Hello,

We sell backup systems to small and mid-sized companies whose server rooms are empty at night. We need a 1U rackmount tape autoloader: a week's LTO cartridges and a spare, eight in all, changed in one tape drive with nobody there. We expect to take 4,000 a year, as a middle-priced product.

It goes into 19-inch racks to EIA-310: at most 43.65 mm high, M6 screws 465.1 mm apart, 450 mm clear between the posts, with support rails under both sides. Please stay within 900 mm front to back and 15 kg with cartridges. A cartridge is 102 x 105.4 x 21.5 mm and weighs 200 g. The drive is a half-height SAS unit, 146 x 41.3 x 205 mm, 1.6 kg, 40 W.

A change of cartridge should take under a minute, not counting the drive's own loading. Staff carry tapes off-site several at a time, and now and then need just one, always from the front and without tools. Nothing may open while the machine is moving, and whatever is locked must stand a tug of 150 N. In a power cut they must still get the tapes out. A cartridge put in the wrong way round has to be caught. A failed drive must come out at the rear without tools while the rest stays in the rack.

Mains is 100 to 240 V; please keep to 100 W. Our racks take cold air at the front, and the exhaust should be at most 15 °C warmer. Customers manage the unit over Ethernet or at its front panel.

We know you as a sheet-metal and plastics shop whose tumbler can't take large panels, so their edges are brushed by hand. Please keep those panels few.

Regards

# The design

**One layer of cartridges**

Height decides the layout. Two layers of cartridges are 43 mm, and a 1 mm floor and 0.8 mm cover make 44.8 mm, over the 43.65 mm allowed. So all eight lie flat in one layer. A single row is 8 x 105.4 = 843 mm, and with the 205 mm drive behind it 1,048 mm, over the 900 mm limit.

A carousel round the edge would fit, but it hands out tapes one at a time, and staff carry away several. I choose two magazines of four, left and right of an aisle, each drawn out to the front. Slots at 115 mm pitch take 460 mm of depth, and the drive stands behind the aisle. Across, two cartridges and a 212 mm aisle make 416 mm inside a 440 mm tray.

**Turning a cartridge in the aisle**

The slots face the aisle sideways, but the drive takes a cartridge only by its leading edge, a quarter turn away. A plain left-right shuttle can't load it. The robot therefore has three axes: a sled runs along the aisle, a platform turns on it, and a slider pushes and pulls 126 mm. The platform sweeps a radius just under 100 mm, so it clears the magazines by about 6 mm.

A motor on the platform's pivot would be simplest, but there are only 17.5 mm between floor and cartridge. A 13 mm gearbox and two 2 mm plates leave 0.5 mm for every clearance. The motor stands behind the cartridge instead and walks its 14-tooth pinion round part of a 120-tooth gear, fixed on the sled.

For the sled, a belt would need pulleys and a tensioner beyond the travel. A rack moulded into the right guide rail adds no piece; the price is a motor that rides along, fed by a rolling ribbon. Only the right rail guides the sled sideways, with 0.15 mm play. The left one leaves 1 mm, because an acetal sled 194 mm wide grows about 0.6 mm over 30 °C (194 x 0.00011 x 30).

**Motors for the minute**

The longest change is from the drive to the front slot on one side, and from the front slot opposite back to the drive. That is eight strokes of 126 mm, two trips of 349 mm and about 40 mm to let go and to turn clear of the front wall, or 39.7 turns of a 14 mm pinion, plus 8.6 turns for 360 degrees of platform. Anything under 48 rpm misses the minute. I take three equal worm gear motors rated 0.15 N m at 60 rpm. Each gives 0.15 / 0.007 = 21 N, and the worms hold position without current.

**Holding and letting go**

A sprung finger on the slider drops its hook into the cartridge's gripping notch. To let go at a slot, the sled steps 4 mm sideways. At the drive the sled's travel runs along the stroke, so a pin on the throat, the moulding before the drive, swings the finger open in the last 11 mm of the stroke. This saves a fourth actuator.

Each slot has an acetal detent that keeps its cartridge at the back wall. I estimate 9 to 13 N to pull past it, still to be tested.

**Locks without a solenoid**

A sprung steel pawl on each rail drops into the magazine's runner, and a pull presses it further in. The robot opens it: the platform turns to 45 degrees and its edge pushes the pawl's tail. A solenoid per side would do the same with two more bought parts and their wiring. While the robot holds a lock open it isn't moving cartridges, and a sensor beside each magazine's runner keeps it from doing so until the magazine is back.

The left magazine has a second notch 165 mm on. If the robot lets go of the pawl as the magazine leaves, this stops it with one slot clear of the panel. For a power cut, a rod from the rear wall moves each pawl by 1 mm of push.

**Materials and processes at 4,000 a year**

Large press tools don't pay at this volume. Tray, cover, bulkhead, sill and drive plate are galvanised steel, turret-punched and bent, with vents 4.5 mm square. Only the tray, the cover and the limp drive plate need brushed edges. Rack ears and drive rails, two of each per unit, are small enough for a progressive die.

Bezel, magazines, their fronts and the throat are flame-retardant PC-ABS, with walls near 2 mm and drafted. Windows under overhangs let the magazines' moulds open without slides. The guide rails are glass-filled PBT, which keeps the rack's pitch; each is fixed at one hole and slides at four. The platform is glass-filled nylon, and sled and slider are acetal. Pawls and pinions are sintered.

Bought in are the drive, a 100 W supply with its C14 inlet, two 40 mm fans, motors, ground rods, sensors, barcode reader, display, connectors and screws.

**Changing the drive from behind**

The drive sits between two side rails with its own rear plate, which carries a fan, the SAS port and a floating connector. Two captive thumb screws free it, and two bent tabs pull it. Floor ribs steer it back in with 0.6 mm of play on each side.

**Order of assembly**

1. Press posts into the tray, weld in sill and bulkhead, press in nuts, fit ears and bezel.
2. Lay in the sled and screw the rails over its edges.
3. Add the platform with its slider, then motors, release rods and pawls.
4. Fit supply, fan, controller and harnesses, and screw the throat down over the cables that cross the aisle.
5. Lay in the magazines, close the cover and slide in the drive.

**Check against the brief**

- Height: 43.6 mm empty, only 0.05 mm inside the limit. Bend tolerance can use that up, and the floor's sag, estimated below, would exceed it: missed under load. For both to fit, the floor needs stiffeners and the cover must use part of the 0.5 mm above the drive, with the tray's front and rear walls and the bulkhead, on which it lies, and the magazines' walls, only 0.4 mm under it, lowered as much; the sizes have to be worked out. To be tested on finished, loaded units.
- Rack: screws 465.1 mm apart; 447.3 mm over the ear screws' heads, against 450; the floor, flat along both sides, lies on the support rails. Met.
- Depth: 812 mm from ear caps to pull tabs, against 900. Met.
- Mass: at most 13.1 kg loaded, against 15. Met.
- Eight cartridges, several or one at a time, without tools: met. Single access is on the left only.
- Change time: 48.3 pinion turns at the rated 60 rpm take 48 s, with 12 s left for pauses. Met by calculation.
- Pull from a slot: 13 N at the hook and about 5 N of friction, against 21 N. With dry guides I expect the need to reach 21 N for a few millimetres. That leaves nothing over, so the detent's leaf must become softer or the plunge motor stronger; the sizes have to be worked out. This is the robot's thinnest margin, to be tested.
- Tug of 150 N: the handle's lip sees about 27 MPa, the runner 150 / (2.2 x 3) = 23 MPa at the pawl, and the pawl's stop post about 26 MPa. The load ends in one clinched post in 1 mm sheet, which I can't settle on paper. To be tested.
- Nothing opens while it moves: met at the front, except for the few millimetres that the sled moves to work a pawl. The buyer must say whether those may stay, or a solenoid per side takes over. At the rear it is missed: the release rods and the drive's thumb screws have no interlock. A switch at each rod and one at the drive plate must cut the motors' current before anything opens; their seats and wiring have to be worked out. A pawl hooked 3 mm deep at 39 mm from its pivot, and pushed at 8 mm, lets go after 3 x 8 / 39 = 0.6 mm of push; that the rod's switch acts sooner is to be tested.
- Power cut: met for tapes in the magazines, but one person must hold the rod at the rear while another draws the magazine. A tape in the drive or on the robot stays inside, and a robot stopped halfway into a slot blocks that magazine: missed for those tapes. A buffer battery, still to be sized, must let the drive eject and the robot put that tape away.
- Wrong-way cartridge: a block in the slot makes it stand out 5.6 to 6.6 mm. If the tray's front wall were only as wide as the bezel, it would overlap the cartridge by 0.2 to 1.2 mm. The magazine's 0.3 mm of side play can use up the least of that, and one could slip past. So the wall reaches 3 mm further out on each side. That leaves 0.2 + 3 - 0.7 = 2.5 mm of overlap at worst, because a magazine with only 65 mm in the straight track, which starts 47 mm behind the wall, can tilt by 0.3 + 0.6 x 47 / 65 = 0.7 mm there. A cartridge the right way round still clears the wall by 2.4 - 0.7 = 1.7 mm. Met by calculation.
- Drive change: two thumb screws, no tools. Met. How far the drive ejects a cartridge must be checked against its data.
- Power: drive 40 W, fans 6 W and all motors 13.5 W; with electronics and losses, 80 W at most, against 100 W, from 100 to 240 V. Met.
- Exhaust: 80 / (1.2 x 1,005 x 15) = 4.4 l/s is needed, and each fan moves 6.6 l/s in free air. To be tested. The fans aren't redundant; when one stops, the controller reports it and switches the drive off.
- Ethernet and front panel: an RJ45 jack at the rear, a two-line display and four keys at the front. Met.
- Panels brushed by hand: three, the tray, the cover and the drive plate. Met.
- Cost: not costed. Whether it suits a middle-priced product stays open until pieces, tools and assembly are priced at 4,000 a year and the buyer names a target.

The floor is the other weak spot. Supported only at its sides, it may sag about 0.9 mm in the aisle, an estimate to be tested under full load.

The model that follows lacks these changes, and all five points hold up its release:

1. Wire in the rear switches.
2. Calculate floor and cover.
3. Size the battery.
4. Get the buyer's answer on the sled.
5. Soften the detent or strengthen the plunge motor.

design.py (build123d, millimetres) builds the pieces and their assembly, and ends with product, the parts list, where each made piece names the folder of its shop programs. Part 1 of 3:

FILE: design.py
"""1U rackmount LTO tape autoloader: eight slots in two magazines, a three-axis robot, one half-height drive."""
from math import acos, cos, degrees, pi, radians, sin, tan

from build123d import *


# Chassis. y = 0 is the face of the rack's posts. EIA-310, 1U: panel 482.6, screws 465.1 apart, 450 between posts
PANEL_X, RACK_X, HEIGHT, HALF, DEPTH = 241.3, 232.55, 43.6, 220, 778
T, COVER_T, EAR_T, WALL = 1, 0.8, 2, 2
MID, ROOF, REAR = HEIGHT / 2, HEIGHT - COVER_T, DEPTH - T
M3_CLEAR, PILOT, SMALL_PILOT, CLINCH_HOLE, STANDOFF_FIT = 3.4, 2.3, 1.8, 4.2, 4.3
CORNER_R, RIB_R, SHUT_OFF = WALL / 2, WALL / 4, 3.5  # mouldings: inside corners, roots of ribs, lean where steel shuts on steel
EDGE_BREAK = 0.2  # on the cut edges of the outer sheets
GRID, GRID_PITCH = 4.5, 5.7  # square vent holes
BEAD_X, BEAD_Y, BEAD_W, BEAD_H = 116, (24, 476), 2, 2
BEAD_WINDOW = (6, 24)
COVER_SCREWS, COVER_SCREW_Z, COVER_SKIRT, RELIEF = range(45, DEPTH, 120), 35, 14, 5
COVER_PINS, COVER_LIP, REAR_TABS, TAB_SCREWS = (-45, 45), 54, ((-124, -104), (100, 170)), (-114, 110, 160)
EAR_SCREWS, EAR_LEG, EAR_H, EAR_R, EAR_SLOT, CAP_SCREW = (14, 30), 36, 42, 2, (9, 6.6), 12.5
BULKHEAD_Y, FEET, GROMMET_X, GROMMET_Z, GROMMET_D = 546, ((-218, 69), (100, 218)), 132, 16, 22  # the grommets pass the supply's JST VH plug
SILL_Y, SILL_X, SILL_W, SILL_H, SILL_T = 10.5, 212, 16, 7, 1.5
FLOOR_RIBS, FLOOR_RIB_Y, FLOOR_RIB_W, FLOOR_RIB_H = (-168, -140, 140, 168), (28, 520), 8, 4
EARTH_STUD = (-175, 595)

# Front. These pieces are drawn with y up and z toward the operator
BEZEL_X, BEZEL_H, FACE = 100.6, 43.2, 20
FRONT_WALL_X = BEZEL_X + 3  # the tray's front wall stops a cartridge that stands out of its slot
VENT_X, VENT_Z, VENT_W, VENT_H, LOUVRE_PITCH, LOUVRE_BACK = 78.7, 21.7, 31.5, 30, 5.6, 13
LCD_Z, LCD_W, LCD_H, WINDOW_W, WINDOW_H, WINDOW_T, WINDOW_SEAT = 20.5, 62, 16.5, 66, 21, 1.5, 17
WINDOW_PLAY, WINDOW_GATE = 0.2, 6
KEY, KEY_PITCH, KEY_X, POWER_D, POWER_X, POWER_SEAT = 8.4, 11.4, 46, 11.4, -45.4, 16.5
KEYS = [(KEY_X + i * KEY_PITCH / 2, LCD_Z + j * KEY_PITCH / 2) for j in (1, -1) for i in (-1, 1)]
SWITCHES = [*KEYS, (POWER_X, LCD_Z)]
LAMP_PITCH, LAMP_Z, LAMP_D = 19.2, 36, 3
LAMPS = [((k - 1.5) * LAMP_PITCH, LAMP_Z) for k in range(4)]
PCB_T, PANEL_SEAT, SWITCH_H, KEY_TRAVEL = 1.6, 11, 4.6, 0.9  # the keys preload their switches by 0.4 of 1.3
PANEL_BOARD, PANEL_HOLES = (-56, 56, 3, 40), [(x, z) for x in (-40, 40) for z in (6.3, 36.7)]
BEZEL_SCREWS, PANEL_CABLE, PANEL_HOLE = [(x, z) for x in (-60, 60) for z in (12, 36.7)], (50, 15), 8
CAP_W, CAP_H, CAP_WALL, CAP_HOLE = 17.5, 42.6, 1.6, (10.2, 7.4)
RACK_HEAD, HEAD_ROOM = (10.5, 3.3), 14
FRONT_GAP, FRONT_BACK, FRONT_FACE = 1, (101.4, 220.6, 1.8, 43), (104.4, 220.2, 2.2, 40.2)
POCKET_X, POCKET_Z, POCKET_W, POCKET_H, POCKET_FLOOR = 163, 21.2, 82, 18, 3
TONGUE_W, TONGUE_T, TONGUE_L, TONGUE_Y, GUSSETS = 78, 2.5, 15, 7, (-37, -12, 12, 37)
TONGUE_SCREWS = (POCKET_X - 20, POCKET_X + 20)

# Magazines. LTO cartridge (ECMA-319): 102 along its way into the drive, 105.4 across, 21.5 high, one front corner cut off
TAPE_L, TAPE_W, TAPE_H, TAPE_CORNER, TAPE_EDGE, GRIP_NOTCH = 102, 105.4, 21.5, 7.5, 0.6, (4, 11)
SLOT_PLAY, SLOT_PITCH, FIRST_SLOT = 0.5, 115, 88
SLOTS = [FIRST_SLOT + k * SLOT_PITCH for k in range(4)]
AISLE, DECK, MAG_L, MAG_TOP, MAG_OUT, RUNNER, MAG_WALL, LEAD_IN = 106, 18.5, 496, ROOF - 0.4, 216, 122.8, 2.2, 4
SLOT_HALF, SLOT_BACK = TAPE_W / 2 + SLOT_PLAY, AISLE + TAPE_L
LIP_X, LIP_Z, MAILSLOT = (138, 158), DECK + TAPE_H + SLOT_PLAY, 165
DETENT_X, DETENT_FOOT, DETENT_PEGS, INSERT_X, PEG, PEG_HEAD = 174.4, 18, (-14, -5), 129, 2.5, (4, 0.8)
FOOT_HALF = SLOT_PITCH / 2 - SLOT_HALF - WALL - RIB_R  # detents and inserts stand between the fillets of two slots' walls

MODULE, PINION_Z, GEAR_Z, BACKLASH, PINION_W = 1, 14, 120, 0.2, 6
PINION_R, GEAR_R = MODULE * PINION_Z / 2, MODULE * GEAR_Z / 2
GEARBOX, MOTOR_CAN, MOTOR_HOLES, MOTOR_LUG, DOWEL, SHAFT_D, SHAFT_L = (32, 20, 13), (32, 15.5, 12), [(-12, 6), (12, 6)], 5.5, (5, 1.2), 4, 13
SLED_Y, SIDESTEP, SLED_X, SLED_ENDS, SLED_Z = SLOTS[1], 4, 97, (-62, 86), (2.3, 4.3)
TRAVEL = (SLOTS[0] - SIDESTEP - SLED_Y, SLOTS[-1] + SIDESTEP - SLED_Y)
RACK_LINE, RAIL_Y, RAIL_TOP, PLAY, GUIDE_PLAY, TRACK_H, FUNNEL = 92, (19.5, 527), 8.5, 0.3, 0.15, 3, (6, 2)
RACK_ROOT, RAIL_UNDER, RAIL_OUT = RACK_LINE + 1.25 * MODULE, RAIL_TOP - 2.5, RUNNER + MAG_WALL + PLAY + WALL
RAIL_SCREWS, RAIL_DATUM, RAIL_SLIP, SCREW_SEAT = [(110, y) for y in (36, 140, 235, 380, 515)], 235, 1.2, 8
SLED_SHAFT, TURN_SHAFT, PLUNGE_SHAFT = (RACK_LINE - PINION_R, 85), (-GEAR_R - PINION_R, 0), (-45, 10)
MOTOR_SEAT, PLUNGE_SEAT = SLED_Z[1] + 0.4 + SHAFT_L, 11.5 + SHAFT_L
TABLE_Z, TABLE_ENDS, TABLE_HALF, TURN, PEG_R, HUB_Z = (9, 11), (-88, 92), SLOT_HALF + WALL, (-2, 182), 38, 7
TABLE_CORNER, FLARE_L, RUNNER_Y = (81, TABLE_HALF + 2.5), 18, 45
ROD_D, ROD_Y, ROD_Z, POST, LUG, ROD_END = 4, 30, 14.8, 4, 3.5, 2.5
CLIP_D, CLIP_T, GROOVE_D = 7, 0.6, 3.2  # DIN 6799
CLIP_X = (TABLE_ENDS[0] - PLAY - CLIP_T, TABLE_ENDS[1] + PLAY)
PUSH_X, SLIDER_Z = -20, (19, 21.5)
STROKE = AISLE - PUSH_X
PIVOT_D, LEVER_T, LEVER_LIFT, STOP_D, STOP_AT = 6.5, 3, 1, 3, (4, -12.5)
FINGER_AT, FINGER_SWING, FINGER_EYE, HOOK_REACH, HORN_L, HORN_W = (-40, 46), 36, (0, -8.5), 3, 19.5, 4
LATCH_AT, LATCH_SWING, LATCH_EYE, PAWL, CATCH = (111, 270), 7, (9, 0), 40, 3
SPRING_D, SPRING_WIRE, SPRING_STRETCH, SPRING_L, EYE = 4.5, 0.5, 4, 19, 2.5
RELEASE_X, RELEASE_D, RELEASE_HEAD = 103, 3, (4.6, 1.5)
LEVER_Z, FINGER_Z = RAIL_TOP + LEVER_LIFT, SLIDER_Z[1] + LEVER_LIFT
RELEASE_Y, RELEASE_Z = LATCH_AT[1] + 3.5, LEVER_Z + LEVER_T / 2
RELEASE_L = DEPTH + 6 - RELEASE_Y
ROBOT_BOARD, ROBOT_HOLES, ROBOT_SEAT, TABLE_CABLE = (-44, 44, -81, -56), [(-40, -68.5), (40, -68.5)], 14, (-26, -43)
ROBOT_PLUGS, ROBOT_PLUG_Y = {"turn": -30, "link": -18.5, "travel": -7, "sensors": 10, "slider": 21.5}, -60
HOME_SENSORS, SLOT_SENSOR, TAPE_SENSOR, RAIL_SENSOR = [(-55, -39), (74, 49.5)], (66, -58.5), (-31.5, 24), (110.5, MAG_L - 7)
SENSOR_CABLE, TURN_FLAG, GUIDE_TOP = (66, 49.5), (89.5, 52), DECK + 3.5
READER_AT, READER_HOLES, SEAT_H, CORD_PEGS = (-28.5, -32.5), (-14, 14), 2, [(11.8, 70), (16.2, 66), (11.8, 62)]
RIBBON_T, RIBBON_X, RIBBON_GLUED, LOOP_R, RIBBON_POST = 0.6, (-70, -81), 325, 9, 70.5
SLIDER_POST, TABLE_POST, POST_TOP = (-51, -49), (48, -70), 39

# Rear bay. Drive: 5.25 inch half height, 146 x 41.3, M3 side holes 47.4 from its face and 79.2 apart
DRIVE_X, DRIVE_L, DRIVE_H, DRIVE_HOLES, DRIVE_HOLE_Z = (-85, 61), 205, 41.3, (47.4, 126.6), 10
DRIVE_Y, DRIVE_MID, DRIVE_SEAT = BULKHEAD_Y + 1, T + DRIVE_H / 2, 4  # it draws a cartridge in from 4 before its face to 4 behind it, and ejects it 17 before it
LOAD_Y = SLED_Y + TRAVEL[1]
THROAT_X, THROAT_Y, THROAT_Z, THROAT_SCREWS, THROAT_SEAT = 99, BULKHEAD_Y - 7, (15.4, 17), [(x, BULKHEAD_Y - 11) for x in (-93, 63.5)], 16
OPENER_D, OPENER_ARM, OPENED = 4, 17, radians(34)  # the pin that opens the finger at the drive
OPENER = (-FINGER_AT[1] - OPENER_ARM, LOAD_Y + STROKE + FINGER_AT[0] + (HORN_W + OPENER_D) / 2 / cos(OPENED) - OPENER_ARM * tan(OPENED))
BAY, BAY_KEY_H, THUMBS, THUMB_Z, PLATE_X = (-89, 85), 6, (-94.5, 90.5), 10, (-100, 96)
FERRULE, PULL_TAB, STRIP_X, STRIP_L = (5.6, 3), (21, 12), 13, 66
GUIDE_X, GUIDE_Y, GUIDE_H = (DRIVE_X[0] - 4.7, DRIVE_X[1] + 4.7), (560, 762), 2.5
RIBS = [*[(x, GUIDE_Y, BEAD_W, GUIDE_H) for x in GUIDE_X], *[(x, FLOOR_RIB_Y, FLOOR_RIB_W, FLOOR_RIB_H) for x in FLOOR_RIBS]]
CARRIER_L, CARRIER_H, CARRIER_FLANGE, CARRIER_BOLT, CARRIER_GROMMET, CARRIER_GROMMET_D = 226, 40.5, 15, (9, 12), 14, 14
CARRIER_HOLES = [(DEPTH - DRIVE_Y - y, s * (DRIVE_H / 2 - DRIVE_HOLE_Z)) for y in DRIVE_HOLES for s in (1, -1)]
FAN, FAN_L, FAN_HOLE, FAN_X, FAN_Z, DRIVE_FAN_X = 40, 20, 16, 192, 22.1, -42  # 40 mm fan, holes 32 apart
PLUG_X, PLUG_HOLES, SOCKET_Y, SOCKET_HOLES = 77, (-11, 11), 760, (-47, -28)
PORT, PORT_HOLES, DATA_PLUG = (8, 31.5), (-12, 12), (3, 6.5)
PSU_X, PSU_W, PSU_L, PSU_H, PSU_Z, INLET_X, PSU_FAN_X = -164, 81.5, 150, 40.5, 21.85, -20, 17  # Flex ATX case
PSU_HOLES, PSU_REST, REST_D = [(x, z) for x in (-36, 36) for z in (-15, 15)], (PSU_X, REAR - PSU_L + 15), 14  # the supply's screw pattern
MAIN_BOARD, MAIN_HOLES, STANDOFF_H = (109, 169, 588, 776), [(x, y) for x in (114, 164) for y in (604, 748)], 6
MAIN_PLUGS = {"supply": (139, 596), "drive power": (139, 629), "robot": (120, 645), "panel": (139, 645), "sensors": (158, 645), "drive": (118, 730), "fan": (162, 728)}
MAIN_TOP, RJ45_X, USB_X, HEALTH_X, JACK_Y = STANDOFF_H + PCB_T, 121, 143, 160, REAR - 0.2

UP, DOWN, FORE, AFT = (0, 0, 1), (0, 0, -1), (0, -1, 0), (0, 1, 0)
SIDES = (1, -1)  # right, left


# Sketches and features that many pieces share
def rect(x0, x1, y0, y1, r=0):
    with BuildSketch() as s:
        with Locations(((x0 + x1) / 2, (y0 + y1) / 2)):
            RectangleRounded(abs(x1 - x0), abs(y1 - y0), r) if r else Rectangle(abs(x1 - x0), abs(y1 - y0))
    return s.face()


def window(x, y, w, h, r=0):
    return rect(x - w / 2, x + w / 2, y - h / 2, y + h / 2, r)


def disc(x, y, d):
    return Face(Wire.make_circle(d / 2, Plane((x, y, 0))))


def obround(x, y, d, slip):
    """A hole of d that lets a pin move by slip either way along y."""
    with BuildSketch() as s:
        with Locations((x, y)):
            SlotCenterToCenter(2 * slip, d, rotation=90) if slip else Circle(d / 2)
    return s.face()


def poly(*points):
    face = Face(Wire.make_polygon([(*p, 0) for p in points]))
    return face if face.normal_at().Z > 0 else Face(Wire.make_polygon([(*p, 0) for p in points[::-1]]))


def polar(r, angle):
    return r * cos(radians(angle)), r * sin(radians(angle))


def prism(face, z0, z1, draft=0):
    """The sketch at level z0, extruded to z1; it narrows by the draft on the way."""
    solid = Solid.extrude(Pos(0, 0, z0) * face, (0, 0, z1 - z0))
    if draft:
        walls = [f for f in solid.faces() if abs(f.normal_at().Z) < 0.5]
        solid = solid.draft(walls, Plane((0, 0, z0), z_dir=(0, 0, z1 - z0)), draft)
    return solid


def pad(face, z0, z1, draft=0):
    add(prism(face, z0, z1, draft))


def pocket(face, z0, z1, draft=0):
    add(prism(face, z0, z1, draft), mode=Mode.SUBTRACT)


def bevel(x0, x1, *points):
    """Cuts the outline (y, z) away from x0 to x1."""
    add(Plane.YZ * prism(poly(*points), x0, x1), mode=Mode.SUBTRACT)


def roots(p, level, way):
    """The inside corners where walls leave the faces at this level, upward (way 1) or downward (-1)."""
    rise = lambda f: way * (f.center(CenterOf.BOUNDING_BOX).Z - level)
    floor = {e for f in p.faces().filter_by(Plane.XY) if abs(rise(f)) < 0.01 for e in f.edges()}
    return ShapeList(e for f in p.faces() if rise(f) > 0.6 * CORNER_R for e in f.edges() if e in floor)


def holes(points, d, z0, z1):
    add([prism(disc(*p, d), z0, z1) for p in points], mode=Mode.SUBTRACT)


def bosses(points, d, pilot, root, top, through):
    """Screw bosses from the level root to top, cored from there to the level through."""
    deep = abs(top - through) > 3.5 * pilot  # a long core pin tapers
    add([prism(disc(*p, d), root, top, 0.5) for p in points])
    add([prism(disc(*p, pilot + 0.06 * deep), top, through, 0.5 * deep) for p in points], mode=Mode.SUBTRACT)


def at(x, y, z, way=UP):
    return Location(Plane((x, y, z), z_dir=way))


def upright(x=0, y=0, z=0):
    """Stands a piece up that is drawn with y up and z toward the front."""
    return Pos(x, y, z) * Rot(90, 0, 0)


def flange(a, b, height, t):
    """A wall bent up along the edge from a to b of a sheet that lies to its left; inner radius t."""
    along = Vector(*b) - Vector(*a)
    with BuildSketch(Plane(Vector(*a), x_dir=along.cross(Vector(UP)), z_dir=-along)) as section:
        with Locations((0, 2 * t)):
            Circle(2 * t)
            Circle(t, mode=Mode.SUBTRACT)
        Rectangle(2 * t, 2 * t, align=Align.MIN, mode=Mode.INTERSECT)
        add(rect(t, 2 * t, 2 * t, height))
    add(Solid.extrude(section.sketch.face(), along))


def clinch_holes(places):
    """Holes for M3 clinch nuts; each place lies on the sheet's outer face and looks inward."""
    add([p * prism(disc(0, 0, CLINCH_HOLE), 0, T) for p in places], mode=Mode.SUBTRACT)


def deburred(sheet, t):
    """Breaks both edges of the sheet's rim, vents and windows, where a flat face of its skin meets a cut one. Holes for screws and clinch nuts stay square."""
    skin = sheet.faces().filter_by(lambda f: f.area > t / 2 * sum(e.length for e in f.edges()))
    cut = {e for f in sheet.faces() - skin for e in f.edges()}
    wedge, breaks = poly(*[polar(EDGE_BREAK, angle) for angle in range(0, 360, 90)]), []
    for face in skin.filter_by(GeomType.PLANE):
        side = Plane(face)
        breaks += [Plane(e @ 0, x_dir=side.z_dir, z_dir=e % 0) * prism(wedge, 0, e.length) for e in face.outer_wire().edges() if e in cut]
        breaks += [side * prism(side.to_local_coords(Face(w)), -EDGE_BREAK, 0, -45) for w in face.inner_wires() if len(w.edges()) == 4]
    return sheet - breaks


def emboss(face, h, t):
    """An emboss with walls at 45 degrees on the sketch of its foot."""
    pad(face, t, t + h, 45)
    pocket(face, 0, h, 45)


def rib_foot(x, ends, w, h):
    return rect(x - w / 2 - h, x + w / 2 + h, ends[0] - h, ends[1] + h, h + 0.5)


def grille(x, y, columns, rows):
    return [window(x + (i - (columns - 1) / 2) * GRID_PITCH, y + (j - (rows - 1) / 2) * GRID_PITCH, GRID, GRID) for i in range(columns) for j in range(rows)]


def fan_holes(x, y):
    return [(x + i * FAN_HOLE, y + j * FAN_HOLE) for i in SIDES for j in SIDES]


def fan_seat(x, y):
    vents = [f for f in grille(x, y, 6, 6) if (f.center() - Vector(x, y)).length < FAN / 2 - 2]
    return vents + [disc(*p, 4.2) for p in fan_holes(x, y)]


def pierce(faces, place=Location(), t=T):
    add([place * prism(f, 0, t) for f in faces], mode=Mode.SUBTRACT)


def tooth(teeth, angle):
    """The sketch of one involute tooth, 20 degrees, that points along the angle."""
    pitch = MODULE * teeth / 2
    base, root, tip = pitch * cos(radians(20)), pitch - 1.25 * MODULE, pitch + MODULE
    involute = lambda r: tan(acos(base / r)) - acos(base / r)
    flank = lambda r, s: polar(r, angle + s * degrees((pi * MODULE - BACKLASH) / 4 / pitch + involute(pitch) - involute(max(r, base))))
    start = max(base, root - 0.3)
    with BuildSketch() as s:
        with BuildLine():
            for side in SIDES:
                ThreePointArc(flank(start, side), flank((start + tip) / 2, side), flank(tip, side))
            Line(flank(tip, 1), flank(tip, -1))
            Polyline(flank(start, 1), *([flank(root - 0.3, k) for k in SIDES] if base > root else []), flank(start, -1))
        make_face()
    return s.face()


def rack_teeth(first, count):
    """Rack teeth along x, on the pitch line y = 0, that point to -y."""
    half = lambda y: (pi * MODULE - BACKLASH) / 4 + y * tan(radians(20))
    tip, root = -MODULE, 1.25 * MODULE + 0.2
    return [poly((x - half(tip), tip), (x + half(tip), tip), (x + half(root), root), (x - half(root), root)) for x in (first + k * pi * MODULE for k in range(count))]


def motor_bosses(shaft, way, root, seat, through):
    """The motor's two hollow dowels stand in these and fix the mesh; its can points along way x y."""
    points = [(shaft[0] - way * v, shaft[1] + way * u) for u, v in MOTOR_HOLES]
    bosses(points, 7.6, PILOT, root, seat, through)
    holes(points, DOWEL[0] + 0.05, seat - DOWEL[1] - 0.2, seat)
    return points


def lever_seat(pivot, level, swing, anchor, stop):
    """Pivot post, both stops and the spring's post for a lever with a stub toward -y; stop is the sketch of the opening stop, beside the shut stub."""
    top = level + LEVER_LIFT + LEVER_T
    with Locations(pivot):
        pad(disc(0, 0, PIVOT_D + 2), level, level + LEVER_LIFT)
        pad(disc(0, 0, PIVOT_D), level, top + PLAY)
        holes([(0, 0)], PILOT, level - 3, top + PLAY)
        pad(window(-STOP_AT[0], STOP_AT[1] - 2.5, STOP_D, 8, 1), level, top - 1)  # bears the pull on the lever's hook
        pad(Rot(0, 0, swing) * stop, level, top - 1)
        pad(disc(*anchor, STOP_D), level, top + 1, 0.5)


def lever_hub(eye):
    pad(disc(0, 0, PIVOT_D + 4.5), 0, LEVER_T)
    pad(rect(-EYE, EYE, STOP_AT[1] - 1.5, 0, 0.8), 0, LEVER_T)
    holes([(0, 0)], PIVOT_D + PLAY, 0, LEVER_T)
    holes([eye], 1.6, 0, LEVER_T)  # takes the spring's hook


def handed(part, side):
    return part if side > 0 else part.mirror(Plane.YZ)


# Sheet metal
TRAY_NUTS = [*[at(u, DEPTH, z, FORE) for row, z in ((THUMBS, THUMB_Z), (TAB_SCREWS, COVER_SCREW_Z)) for u in row],
             *[at(s * HALF, v, z, (-s, 0, 0)) for s in SIDES for row, z in ((EAR_SCREWS, MID), (COVER_SCREWS, COVER_SCREW_Z)) for v in row]]
SLEEVES = [*[(s * u, v) for s in SIDES for u, v in RAIL_SCREWS], *[(PLUG_X, SOCKET_Y + v) for v in SOCKET_HOLES]]  # standoffs that take the screws' pressure
FRONT_PINS = [at(x, 0, COVER_SCREW_Z, AFT) for x in COVER_PINS]

CARRIER_NUTS = [at(0, s * CARRIER_BOLT[1], CARRIER_BOLT[0], (1, 0, 0)) for s in SIDES]

def tray_sheet():
    x, y0, y1 = HALF - 2 * T, 2 * T, DEPTH - 2 * T
    with BuildPart() as p:
        pad(rect(-x, x, y0, y1), 0, T)
        flange((x, y0), (x, y1), ROOF - 1, T)
        flange((-x, y1), (-x, y0), ROOF - 1, T)
        flange((-FRONT_WALL_X, y0), (FRONT_WALL_X, y0), ROOF, T)
        flange((x, y1), (DRIVE_X[1] + 1.5, y1), ROOF, T)
        flange((DRIVE_X[0] - 1.5, y1), (-x, y1), ROOF, T)
        pierce([rect(*BAY, BAY_KEY_H, ROOF),  # the stubs that stay under this let the drive start only in line with its ribs
                *[rect(a - 1, b + 1, ROOF - 1, ROOF) for a, b in REAR_TABS]], upright(y=DEPTH))
        for rib in RIBS:
            emboss(rib_foot(*rib), rib[-1], T)
        emboss(disc(*PSU_REST, REST_D), PSU_Z - PSU_H / 2 - T, T)
        holes([EARTH_STUD], 3, 0, T)
        holes([*MAIN_HOLES, *SLEEVES, *THROAT_SCREWS], CLINCH_HOLE, 0, T)
        clinch_holes(TRAY_NUTS + FRONT_PINS)
        pierce([*grille(-VENT_X, 22, 5, 6), *grille(VENT_X, 22, 5, 6), *[disc(*s, M3_CLEAR) for s in BEZEL_SCREWS], disc(*PANEL_CABLE, PANEL_HOLE)], upright(y=T))
        pierce([*fan_seat(FAN_X, FAN_Z), *grille(PSU_X + PSU_FAN_X, PSU_Z, 5, 5), window(PSU_X + INLET_X, PSU_Z, 28, 21),
                *[disc(PSU_X + u, PSU_Z + v, M3_CLEAR) for u, v in PSU_HOLES], *[disc(s * RELEASE_X, RELEASE_Z, M3_CLEAR) for s in SIDES],
                window(RJ45_X, MAIN_TOP + 6.8, 15, 13), window(USB_X, MAIN_TOP + 3.6, 15, 7), disc(HEALTH_X, MAIN_TOP + 2, 3)], upright(y=DEPTH))
    return p.part


def make_base_tray():
    return deburred(tray_sheet(), T)


def make_sill():
    """A channel across the front that carries the floor and an opened magazine."""
    y = SILL_W / 2 - 2 * SILL_T
    with BuildPart() as p:
        pad(rect(-SILL_X, SILL_X, -y, y), 0, SILL_T)
        for s in SIDES:
            flange((s * SILL_X, s * y), (-s * SILL_X, s * y), SILL_H, SILL_T)
    return p.part


def cover_sheet():
    """Drawn on its back. The beads stiffen it and keep the cartridges down. Its lip slides onto two pins in the front wall, and its tabs are screwed to the rear wall."""
    x, skirt, level = HALF - COVER_T, EAR_LEG + 2, HEIGHT - COVER_SCREW_Z
    front, rear = T + 0.2 + 2 * COVER_T, DEPTH - COVER_T
    with BuildPart() as p:
        pad(rect(-x, x, 0, DEPTH), 0, COVER_T)
        flange((x, skirt), (x, DEPTH), COVER_SKIRT, COVER_T)
        flange((-x, DEPTH), (-x, skirt), COVER_SKIRT, COVER_T)
        for a, b, y, s in ((-COVER_LIP, COVER_LIP, front, 1), *[(-u, -v, rear, -1) for u, v in REAR_TABS]):
            pierce([rect(a, b, y, y - s * RELIEF), *[rect(u, u + k * RELIEF, y + s, y - s * RELIEF) for u, k in ((a, -s), (b, s))]], t=COVER_T)
            flange((a, y), (b, y), COVER_SKIRT, COVER_T)
        pierce([disc(u, level, STANDOFF_FIT) for u in COVER_PINS], upright(y=front - COVER_T), COVER_T)
        pierce([disc(-u, level, M3_CLEAR) for u in TAB_SCREWS], upright(y=DEPTH + COVER_T), COVER_T)
        for s in SIDES:
            emboss(rib_foot(s * BEAD_X, BEAD_Y, BEAD_W, BEAD_H), BEAD_H, COVER_T)
            pierce([window(s * BEAD_X, BEAD_Y[1] + BEAD_H + 2 + BEAD_WINDOW[1] / 2, *BEAD_WINDOW)], t=COVER_T)
            for y in COVER_SCREWS:
                pierce([disc(0, 0, M3_CLEAR)], at(s * HALF, y, level, (s, 0, 0)), COVER_T)
    return p.part


def make_top_cover():
    return deburred(cover_sheet(), COVER_T)


def make_bulkhead():
    x, low = HALF - 2 * T, 3 * T
    with BuildPart() as p:
        pad(rect(-x, x, low, ROOF), 0, T)
        pocket(rect(DRIVE_X[0] - 4, DRIVE_X[1] + 4, THROAT_Z[0] - 0.2, ROOF), 0, T)  # the cartridge's way into the drive
        pocket(window(SLED_SHAFT[0], MOTOR_SEAT + GEARBOX[2] / 2, MOTOR_CAN[1] + 4.5, MOTOR_CAN[2] + 4), 0, T)  # lets the travel motor's can through
        for a, b in FEET:
            flange((a, low), (b, low), 17, T)
        for s in SIDES:
            pierce([*grille(s * 180, 24, 12, 6), disc(s * GROMMET_X, GROMMET_Z, GROMMET_D), disc(s * RELEASE_X, RELEASE_Z, M3_CLEAR)])
        for u, v in THROAT_SCREWS:
            pierce([disc(0, 0, STANDOFF_FIT)], at(u, T, BULKHEAD_Y - v, AFT))
    return p.part


def make_rack_ear():
    """Lies on its side leg. The slot takes an M6 screw in the middle hole of the rack unit."""
    screw = RACK_X - HALF
    with BuildPart() as p:
        pad(rect(EAR_T, EAR_LEG, -EAR_H / 2, EAR_H / 2), 0, EAR_T)
        flange((EAR_T, EAR_H / 2), (EAR_T, -EAR_H / 2), PANEL_X - HALF, EAR_T)
        fillet(p.edges().filter_by(Axis.Z).group_by(Axis.X)[-1] + p.edges().filter_by(Axis.X).group_by(Axis.Z)[-1], EAR_R)
        holes([(y, 0) for y in EAR_SCREWS], M3_CLEAR, 0, EAR_T)
        with BuildSketch(Plane.YZ):
            with Locations((0, screw)):
                SlotOverall(*EAR_SLOT, rotation=90)
        extrude(amount=-EAR_T, mode=Mode.SUBTRACT)
        with Locations(*[at(0, s * CAP_SCREW, screw, (1, 0, 0)) for s in SIDES]):
            CounterSinkHole(1.6, 2.75, EAR_T, 90)
    return p.part


def make_drive_rail():  # one piece serves both sides
    h = CARRIER_H / 2
    with BuildPart() as p:
        pad(rect(2 * T, CARRIER_L, -h, h), 0, T)
        flange((2 * T, h), (2 * T, -h), CARRIER_FLANGE, T)
        holes(CARRIER_HOLES, M3_CLEAR, 0, T)
        holes([(CARRIER_GROMMET, 0)], CARRIER_GROMMET_D, 0, T)
        clinch_holes(CARRIER_NUTS)
    return p.part


CARRIER_SCREWS = [(x, DRIVE_MID + s * CARRIER_BOLT[1]) for x in (DRIVE_X[0] - T + CARRIER_BOLT[0], DRIVE_X[1] + T - CARRIER_BOLT[0]) for s in SIDES]
PLATE_SCREWS = CARRIER_SCREWS + [(PLUG_X, MID + z) for z in PLUG_HOLES] + [(PORT[0] + x, PORT[1]) for x in PORT_HOLES]


def plate_sheet():
    """Seen from behind, with a pull tab at each end."""
    top, (high, long) = HEIGHT - 0.5, PULL_TAB
    with BuildPart() as p:
        pad(rect(*PLATE_X, 0.5, top), 0, T)
        flange((PLATE_X[0], top), (PLATE_X[0], top - high), long, T)
        flange((PLATE_X[1], top - high), (PLATE_X[1], top), long, T)
        pierce([*fan_seat(DRIVE_FAN_X, MID), window(*PORT, 15, 13), *[disc(*s, M3_CLEAR) for s in PLATE_SCREWS], *[disc(x, THUMB_Z, FERRULE[0]) for x in THUMBS]])
    return p.part.mirror(Plane.YZ)


def make_drive_plate():
    return deburred(plate_sheet(), T)


# Front mouldings
def bezel_room():
    room = prism(rect(-BEZEL_X + WALL, BEZEL_X - WALL, WALL, BEZEL_H - WALL, 1.5), 0, FACE - WALL, 1)
    return room.fillet(CORNER_R, room.edges().group_by(Axis.Z)[-1])


def bezel_openings():
    """Vents and display opening, which widen toward the face, and the buttons' holes."""
    return [*[prism(window(s * VENT_X, VENT_Z, VENT_W, VENT_H, 1.5), FACE, LOUVRE_BACK, 2) for s in SIDES],
            prism(window(0, LCD_Z, LCD_W, LCD_H, 1.2), FACE, WINDOW_SEAT, 12),
            *[prism(window(*k, KEY + 0.5, KEY + 0.5, 1.2), FACE, FACE - WALL) for k in KEYS],
            prism(disc(POWER_X, LCD_Z, POWER_D + 0.5), FACE, POWER_SEAT), prism(disc(POWER_X, LCD_Z, 18), FACE, FACE - 1.5, 58)]


def louvre():
    with BuildPart() as p:
        pad(window(0, 0, VENT_W - 4, 2.2), LOUVRE_BACK, FACE - 0.6, 1.5)
        fillet(p.edges().filter_by(Axis.Y).group_by(Axis.Z)[-1], 2.8)
        fillet([e for e in p.edges() if e.center().Z > LOUVRE_BACK + 1 and abs(e.center().Y) > 0.5], 0.7)
        pad(window(0, 0, VENT_W + 1, 2.4), LOUVRE_BACK, LOUVRE_BACK + 2.5)
    return p.part


def make_bezel():
    inside = FACE - WALL
    with BuildPart() as p:
        pad(rect(-BEZEL_X, BEZEL_X, 0, BEZEL_H, 1.4), 0, FACE, 1)
        fillet(p.edges().group_by(Axis.Z)[-1], 0.8)
        add(bezel_room(), mode=Mode.SUBTRACT)
        for s in SIDES:
            pad(window(s * VENT_X, VENT_Z, VENT_W + 2.8, VENT_H + 2.8, 2.5), inside, LOUVRE_BACK, 1)
        pad(window(0, LCD_Z, WINDOW_W + 2.8, WINDOW_H + 2.8, 1), inside, WINDOW_SEAT - 2)
        fillet(roots(p, inside, -1), RIB_R)
        pocket(window(0, LCD_Z, WINDOW_W + 2 * WINDOW_PLAY, WINDOW_H + 2 * WINDOW_PLAY), WINDOW_SEAT - 2, WINDOW_SEAT)
        fillet(roots(p, WINDOW_SEAT, -1), WINDOW_PLAY)
        pocket(window(0, LCD_Z, WINDOW_W + 4, WINDOW_GATE + 3), WINDOW_SEAT - 2, WINDOW_SEAT)  # room for the window's gate, either way round
        pad(disc(POWER_X, LCD_Z, 18), inside, POWER_SEAT, 45)
        add(bezel_openings(), mode=Mode.SUBTRACT)
        with Locations(*[(s * VENT_X, VENT_Z + k * LOUVRE_PITCH) for s in SIDES for k in range(-2, 3)]):
            add(louvre())
        with Locations(*[(*lamp, FACE) for lamp in LAMPS]):
            CounterSinkHole(LAMP_D / 2 + 0.1, 2.1, WALL, 120)
        bosses(PANEL_HOLES, 4.8, SMALL_PILOT, inside, PANEL_SEAT, inside)
        for x, z in BEZEL_SCREWS:  # ribs tie the long bosses to the rim
            pad(rect(x - 0.8, x + 0.8, z, BEZEL_H - 1.2 if z > MID else 1.2), inside, 1, 0.5)
        bosses(BEZEL_SCREWS, 6, PILOT, inside, 0, inside - 0.2)
        fillet([e for e in p.edges() if any(abs(e.center().X - x) < 1 for x, z in BEZEL_SCREWS) and e.bounding_box().size.Z > FACE / 2], 0.4)  # both ends of those ribs
    return p.part


def key_cap(outline, seat, top):
    """A hollow cap with a flange behind the bezel and a stem on its switch; outline(grow) is its sketch."""
    pad(outline(1), seat - 1, seat)
    pad(outline(0), seat, top, 1)
    pocket(outline(-1.2), seat - 1, top - 1.6, 1)
    pad(disc(0, 0, 2), top - 1.6, PANEL_SEAT + SWITCH_H, 0.5)


def make_key():
    top, dish = FACE + 1, 20
    with BuildPart() as p:
        key_cap(lambda g: window(0, 0, KEY + 2 * g, KEY + 2 * g, max(1 + g, 0.4)), FACE - WALL, top)
        fillet(p.edges().group_by(Axis.Z)[-1], 0.4)
        with Locations(Pos(0, 0, top + dish - 0.3) * Rot(90, 0, 0)):
            Sphere(dish, mode=Mode.SUBTRACT)
    return p.part


def make_power_button():
    with BuildPart() as p:
        key_cap(lambda g: disc(0, 0, POWER_D + 2 * g), POWER_SEAT, FACE + 0.2)
        fillet(p.edges().group_by(Axis.Z)[-1], 0.7)
    return p.part


def make_light_pipe():
    """Its skirt hoods the LED and stands between the bezel and the board."""
    inside = FACE - WALL
    with BuildPart() as p:
        pad(disc(0, 0, LAMP_D), inside, FACE - 0.1)
        fillet(p.edges().group_by(Axis.Z)[-1], 0.6)
        pad(disc(0, 0, LAMP_D + 2.4), inside, PANEL_SEAT + PLAY, 1)
        pocket(disc(0, 0, LAMP_D), PANEL_SEAT + PLAY, inside - 2, 1)
    return p.part


def make_window():
    with BuildPart() as p:
        pad(window(0, 0, WINDOW_W, WINDOW_H, 1), 0, WINDOW_T, 1)
    return p.part


def cap_body(wall):
    with BuildPart() as p:
        pad(window(0, 0, CAP_W - 2 * wall, CAP_H - 2 * wall), 0, FACE - wall, 1)
        fillet(p.edges().filter_by(Axis.X).group_by(Axis.Z)[-1], 4 - wall)
        fillet([e for e in p.edges() if e.center().Z > 1 and abs(e.center().X) > 1], 0.6 if wall else 1.2)
    return p.part


def make_ear_cap():
    """Traps the rack screw: two walls guide its head, and two ribs stop it while its tip is still in the ear."""
    screw, inside, head = MID - CAP_H / 2, FACE - CAP_WALL, RACK_HEAD[0] / 2 + 0.2
    with BuildPart() as p:
        add(cap_body(0))
        for s in SIDES:
            pad(window(s * (CAP_W / 2 - 2.2), CAP_H / 2 - 0.2, 3.4, 2, 0.6), 0, 7, 2)
        add(cap_body(CAP_WALL), mode=Mode.SUBTRACT)
        with BuildSketch(Plane.XY.offset(FACE)):
            SlotOverall(*CAP_HOLE)
        extrude(amount=-CAP_WALL, mode=Mode.SUBTRACT)
        for s in SIDES:
            pad(rect(-3.5, 3.5, screw + s * head, screw + s * (head + 1.3)), inside, 1, 0.5)
            pad(rect(-0.6, 0.6, s * (CAP_HOLE[1] / 2 + 0.1), screw + s * (head + 0.6)), inside, HEAD_ROOM, 0.5)
        bosses([(0, screw + s * CAP_SCREW) for s in SIDES], 5.6, PILOT, inside, 0, inside - 0.2)
    return p.part


def front_body(wall):
    grow = lambda box, z: Pos(0, 0, z) * rect(box[0] + wall, box[1] - wall, box[2] + wall, box[3] - wall, 1.2).outer_wire()
    return Solid.make_loft([grow(FRONT_BACK, 0), grow(FRONT_FACE, FACE - FRONT_GAP - wall)], ruled=True)


def front_pocket():
    room = prism(window(POCKET_X, POCKET_Z, POCKET_W, POCKET_H, 2.5), FACE - FRONT_GAP, POCKET_FLOOR, 1.5)
    return room.fillet(CORNER_R, room.edges().group_by(Axis.Z)[0])


def finger_room():
    """The window in the pocket's roof where fingers hook behind the lip."""
    lip = POCKET_Z + POCKET_H / 2
    return prism(rect(POCKET_X - 34, POCKET_X + 34, lip - 1.2, lip + 5, 1.2), 0, FACE - FRONT_GAP - WALL, SHUT_OFF)


def gusset():
    """Leads the pull on the handle into the tongue."""
    back, foot, top = WALL - POCKET_FLOOR, DECK + TONGUE_T, POCKET_Z + POCKET_H / 2 - 2
    with BuildPart() as p:
        pad(rect(-0.8, 0.8, back - 0.5, TONGUE_L - 1), foot, top, 0.5)
        bevel(-1, 1, (1, top), (TONGUE_L - 1, foot + 1), (TONGUE_L - 1, top))
    return Rot(-90, 0, 0) * p.part


def magazine_front(side):
    top = FACE - FRONT_GAP
    with BuildPart() as p:
        add(front_body(0))
        fillet(p.edges().group_by(Axis.Z)[-1], 0.7)
        add(front_body(WALL), mode=Mode.SUBTRACT)
        pad(window(POCKET_X, POCKET_Z, POCKET_W + 2 * WALL, POCKET_H + 2 * WALL, 4.5), top - WALL, POCKET_FLOOR - WALL, 1.5)
        fillet(roots(p, top - WALL, -1), CORNER_R)
        add(front_pocket(), mode=Mode.SUBTRACT)
        fillet(p.faces().sort_by(Axis.Z)[-1].inner_wires()[0].edges(), 0.8)
        add(finger_room(), mode=Mode.SUBTRACT)
        pad(rect(POCKET_X - TONGUE_W / 2, POCKET_X + TONGUE_W / 2, DECK, DECK + TONGUE_T), POCKET_FLOOR - WALL, -TONGUE_L)
        fillet(roots(p, POCKET_FLOOR - WALL, -1), CORNER_R)
        with Locations(*[(POCKET_X + x, 0) for x in GUSSETS]):
            add(gusset())
        for x in TONGUE_SCREWS:
            pierce([disc(0, 0, 3.2)], at(x, DECK, -TONGUE_Y - FRONT_GAP, AFT), TONGUE_T)
    return handed(p.part, side)


def make_right_front():
    return magazine_front(1)


def make_left_front():
    return magazine_front(-1)


# Magazines
def lip_cores():
    """The windows through the deck under each lip; they lean on their three open sides."""
    core = prism(rect(LIP_X[0] - 2, LIP_X[1] + 2, SLOT_HALF - 8, SLOT_PITCH), DECK - WALL, LIP_Z, SHUT_OFF) & prism(rect(AISLE, MAG_OUT, 0, SLOT_HALF + 0.5), DECK - WALL, LIP_Z, 0.5)
    return [Pos(0, c) * half for c in SLOTS for half in (core, core.mirror(Plane.XZ))]

def magazine(side):
    """The inner runner slides in the rail's track and passes over the sill; the outer one slides on the floor."""
    under, outer = DECK - WALL, SLOT_HALF + WALL
    notch, last = LATCH_AT[1] + PAWL + 1.2, SLOTS[-1] + outer
    with BuildPart() as p:
        pad(rect(AISLE, MAG_OUT, 0, MAG_L), under, DECK)
        chamfer(p.edges().filter_by(Axis.Y).group_by(Axis.X)[0].sort_by(Axis.Z)[-1], 1.5)
        for x, foot in ((RUNNER, RAIL_TOP), (MAG_OUT - MAG_WALL, T)):
            pad(poly((x, 0), (x + MAG_WALL, 0), (x + MAG_WALL, MAG_L - LEAD_IN), (x + MAG_WALL - 0.5, MAG_L), (x + 0.5, MAG_L), (x, MAG_L - LEAD_IN)), under, foot, 0.5)
            bevel(x, x + MAG_WALL, (MAG_L - 2 * LEAD_IN, foot), (MAG_L, foot), (MAG_L, foot + LEAD_IN))
        for y in (18, *[c + s * 38 for c in SLOTS for s in SIDES]):
            pad(rect(RUNNER + 1, MAG_OUT - 1, y - 0.8, y + 0.8), under, RAIL_TOP + TRACK_H + 0.8, 0.5)
        bosses([(x, TONGUE_Y) for x in TONGUE_SCREWS], 6, PILOT, under, under - 5.5, DECK)
        fillet(roots(p, under, -1), RIB_R)
        for y in (notch, notch + MAILSLOT)[:1 if side > 0 else 2]:  # the left one also stops with its first slot clear of the bezel: the mailslot
            pocket(rect(RUNNER - 1, RUNNER + CATCH + 1.5, y - 17, y), RAIL_TOP, under - 3, 0.5)  # also clears the pawl's tip of the rib
        pad(rect(SLOT_BACK, SLOT_BACK + MAG_WALL, SLOTS[0] - outer - WALL, MAG_L), DECK, MAG_TOP, 0.5)
        pad(rect(INSERT_X + 3, INSERT_X + 3 + WALL, last - 1, MAG_L), DECK, MAG_TOP, 0.5)
        bevel(AISLE, MAG_OUT, (last, MAG_TOP), (MAG_L, MAG_TOP - LEAD_IN), (MAG_L, MAG_TOP))  # leads in under the cover
        with Locations(*[(0, c) for c in SLOTS]):
            for s in SIDES:
                end = DETENT_X + 13 if s == side else SLOT_BACK + 1  # one wall leaves room for the detent's nose
                pad(poly((121, s * (SLOT_HALF + 0.8)), (127, s * SLOT_HALF), (end, s * SLOT_HALF), (end, s * outer), (121, s * outer)), DECK, MAG_TOP, 0.5)
                pad(rect(*LIP_X, s * (SLOT_HALF - 6), s * (SLOT_HALF + 1)), LIP_Z, MAG_TOP)
        fillet([e for e in p.edges() if abs(e.center().X - SLOT_BACK) < 1 and abs((e % 0).Z) > 0.9 and e.is_interior], CORNER_R)  # where the slots' walls meet the back wall
        with Locations(*[(0, c) for c in SLOTS]):
            key = [(1, TAPE_CORNER + 1), (-TAPE_CORNER - 1, -1), (-TAPE_CORNER + 1.5, -1), (1, TAPE_CORNER - 1.5)]  # fills the cut corner: a cartridge that lies wrong stands out and keeps the magazine open
            pad(poly(*[(SLOT_BACK + u, side * (v - SLOT_HALF)) for u, v in key]), DECK, DECK + 12, 0.5)
        fillet(roots(p, DECK, 1), RIB_R)
        with Locations(*[(0, c) for c in SLOTS]):
            pocket(rect(135, 196, -32, 32, 8), DECK, under)
            holes([(INSERT_X, -side * SLOT_PITCH / 2), *[(DETENT_X + d, side * SLOT_PITCH / 2) for d in DETENT_PEGS]], PEG + 0.1, under, DECK)
        add(lip_cores(), mode=Mode.SUBTRACT)
    return handed(p.part, side)


def make_right_magazine():
    return magazine(1)


def make_left_magazine():
    return magazine(-1)


def peg(x, staked):
    """Passes the deck; its end is heat-staked to a head of the same volume."""
    head, height = PEG_HEAD
    pad(disc(x, 0, PEG), 0, -WALL)
    pad(disc(x, 0, head if staked else PEG), -WALL, -WALL - height * (1 if staked else (head / PEG) ** 2))


def make_detent(staked=True):
    """A leaf 1.6 thick whose ramp presses on the edge of the cartridge's side notch and keeps it at the back wall."""
    with BuildPart() as p:
        pad(rect(-DETENT_FOOT, 0, -FOOT_HALF, FOOT_HALF), 0, 2)
        pad(poly((-DETENT_FOOT, -FOOT_HALF), (14.4, -FOOT_HALF), (22.6, -7.5), (23.6, -7.5), (28.5, -3.1), (27.4, -1.9), (23.1, -5.9), (14.9, 1.6 - FOOT_HALF), (-DETENT_FOOT, 1.6 - FOOT_HALF)), 0, 13, 0.5)
        for x in (-DETENT_FOOT, -1.6):
            pad(rect(x, x + 1.6, -1, FOOT_HALF - 0.1), 2, 13, 0.5)
        for x in DETENT_PEGS:
            peg(x, staked)
    return p.part


def make_slot_insert(staked=True):
    """A clear prism whose roof of 90 degrees sends the slot sensor's light back."""
    with BuildPart() as p:
        pad(poly((-2, -FOOT_HALF), (2 - FOOT_HALF, -FOOT_HALF), (2, 0), (2 - FOOT_HALF, FOOT_HALF), (-2, FOOT_HALF)), 0, 11, 1)
        peg(0, staked)
    return p.part


# Robot
def rail_holes(d):
    """The middle hole places the rail; the others let it grow."""
    return [obround(x, y, d, RAIL_SLIP * (y != RAIL_DATUM)) for x, y in RAIL_SCREWS]


def screw_seats():
    return [prism(face, SCREW_SEAT, RAIL_TOP) for face in rail_holes(6.4)]


def rail(side):
    """The right rail alone guides the sled sideways; the left one holds it down and lets it grow with heat."""
    under, lip, root, edge = RAIL_UNDER, SLED_Z[1] + PLAY, RACK_ROOT, SLED_X + (GUIDE_PLAY if side > 0 else 1)
    with BuildPart() as p:
        pad(rect(root, RAIL_OUT + FUNNEL[1], *RAIL_Y), under, RAIL_TOP)
        pad(rect(root, root + WALL, *RAIL_Y), under, lip)
        for x in (edge, RAIL_OUT - WALL):
            pad(rect(x, x + WALL, *RAIL_Y), under, T, 0.5)
        for end, way in zip((0, 1), (-1, 1)):  # the sled's stops
            y = SLED_Y + TRAVEL[end] + SLED_ENDS[end]
            pad(rect(root + 0.2, edge + 1, y, y + way * WALL), under, T, 0.5)
        if side > 0:
            teeth = rack_teeth(-40.5 * pi * MODULE, 117)
            add([Pos(RACK_LINE, SLED_Y + SLED_SHAFT[1]) * Rot(0, 0, -90) * prism(f.mirror(Plane.YZ), lip, RAIL_TOP) for f in teeth])
        add([prism(face, under, T, 0.5) for face in rail_holes(8.6)])
        add([prism(face, RAIL_TOP, T) for face in rail_holes(STANDOFF_FIT)], mode=Mode.SUBTRACT)
        pocket(rect(edge + WALL + 1, AISLE, RAIL_Y[0], RAIL_Y[0] + 7), under, RAIL_TOP)  # the panel's cable comes up here
        nose, pawl = RAIL_Y[0] + 3, LATCH_AT[1] + PAWL
        for x, s, flare, gap, end in ((RUNNER - PLAY, -1, FUNNEL[0], LATCH_AT[1] - 28, RAIL_SENSOR[1] - 5), (RAIL_OUT - WALL, 1, FUNNEL[1], pawl - 8, MAG_L)):  # the magazine's track, with a funnel
            line = [(x + s * flare, nose), (x, nose + 24), (x, gap)]
            pad(poly(*line, *[(u + s * WALL, v) for u, v in line[::-1]]), RAIL_TOP, RAIL_TOP + TRACK_H, 0.5)
            pad(rect(x, x + s * WALL, pawl + 5, end), RAIL_TOP, RAIL_TOP + TRACK_H, 0.5)
        add(screw_seats(), mode=Mode.SUBTRACT)
        stop = window(EYE + WALL / 2, STOP_AT[1], WALL, 5, 0.8)  # flat, so that the spring passes beside it
        lever_seat(LATCH_AT, RAIL_TOP, LATCH_SWING, (LATCH_EYE[0], -EYE - SPRING_L - STOP_D / 2), stop)
        y = RELEASE_Y + RELEASE_HEAD[1]
        for s in SIDES:  # the fork that the release rod's head rests against
            pad(rect(RELEASE_X + s * 1.6, RELEASE_X + s * 3.4, y, y + 3), RAIL_TOP, RELEASE_Z + 2, 0.5)
        pad(rect(AISLE + 2, RUNNER - 2, MAG_L, MAG_L + 2.5), RAIL_TOP, DECK, 0.5)  # the magazine's stop
        for x in (AISLE + 2, RUNNER - 4):
            pad(rect(x, x + WALL, MAG_L + 1, MAG_L + 10), RAIL_TOP, DECK - 1, 0.5)
        bosses([RAIL_SENSOR], 5, SMALL_PILOT, RAIL_TOP, RAIL_TOP + SEAT_H, under)
    return handed(p.part, side)


def make_rack_rail():
    return rail(1)


def make_plain_rail():
    return rail(-1)


def make_latch():
    """A pawl that a pull on the magazine presses further in; the left one lies on its back."""
    tip = RUNNER - LATCH_AT[0] + CATCH
    with BuildPart() as p:
        pad(poly((-2.5, 0), (5, 0), (5, 7), (tip, PAWL - 1.8), (tip, PAWL - 0.3), (tip - 5, PAWL + 0.6), (tip - 8, PAWL - 2)), 0, LEVER_T)
        pad(rect(RACK_LINE + 2 - LATCH_AT[0], LATCH_EYE[0] + 2.3, -EYE, EYE, 0.8), 0, LEVER_T)  # tail that the platform pushes
        pad(disc(RELEASE_X - LATCH_AT[0], RELEASE_Y - LATCH_AT[1] - 1.5, 3), 0, LEVER_T)
        lever_hub(LATCH_EYE)
    return p.part


def make_finger():
    """Its hook drops into the cartridge's gripping notch with HOOK_REACH to spare; the pivot lies inboard of it. At the drive a pin meets its horn and swings it clear."""
    catch, side = PUSH_X + GRIP_NOTCH[0] + HOOK_REACH - FINGER_AT[0], TAPE_W / 2 + 0.4 - FINGER_AT[1]
    with BuildPart() as p:
        pad(poly((0, 4.5), (10, side + 3), (catch + 5.1, side + 3), (catch + 5.1, side + 0.8), (catch + 1.3, side - 3), (catch, side - 3), (catch, side), (14, side), (3, -3)), 0, LEVER_T)
        pad(rect(-HORN_W / 2, HORN_W / 2, 0, HORN_L, 1), 0, LEVER_T)
        lever_hub(FINGER_EYE)
    return p.part


def make_throat():
    """Stands at the bulkhead's foot: it covers the cables that cross the aisle, centres the drive's nose, funnels the cartridge into it and opens the finger."""
    (under, top), front, back, high = THROAT_Z, THROAT_Y, BULKHEAD_Y - T, GUIDE_TOP - 0.7
    with BuildPart() as p:
        pad(rect(-THROAT_X, THROAT_X, front, back), under, top)
        pad(rect(-THROAT_X, THROAT_X, front, front + 1.6), under, 2 * T, 0.5)
        fillet(roots(p, under, -1), CORNER_R)
        pocket(window(RIBBON_X[0], front, 9, 6), 2 * T, 2 * T + 1.5)
        for s in SIDES:
            pad(rect(s * (RUNNER_Y - 1), s * (RUNNER_Y + 1), front, back), top, DECK - 0.1)
        bevel(-SLOT_HALF, SLOT_HALF, (front, top), (back - 1, DECK - 0.1), (front, DECK - 0.1))
        for s, x in zip(SIDES, DRIVE_X[::-1]):
            line = [(SLOT_HALF + 3, front - 5), (SLOT_HALF, back - 1), (SLOT_HALF, back)]
            pad(poly(*[(s * u, v) for u, v in line], *[(s * (u + WALL), v) for u, v in line[::-1]]), under, high, 0.5)
            pad(poly(*[(x + s * u, v) for u, v in ((0.2, front), (0.2, DRIVE_Y + 1), (1.4, DRIVE_Y + 4.5), (2.6, DRIVE_Y + 4.5), (2.6, front))]), under, high, 0.5)
        pad(rect(OPENER[0] - 1.3, OPENER[0] + 1.3, OPENER[1], back), under, high, 0.5)
        pad(disc(*OPENER, OPENER_D + 0.15), under, FINGER_Z + LEVER_T + 1, 0.5)
        for x, y in THROAT_SCREWS:
            pad(disc(x, y, 8.6), under, THROAT_SEAT)
            pad(disc(x, y, 8.6), under, 2 * T, 0.5)
            pad(rect(x - 1, x + 1, y, front + 1), under, 2 * T, 0.5)
            pocket(disc(x, y, STANDOFF_FIT + 0.25), 2 * T, THROAT_SEAT, 0.5)
    return p.part
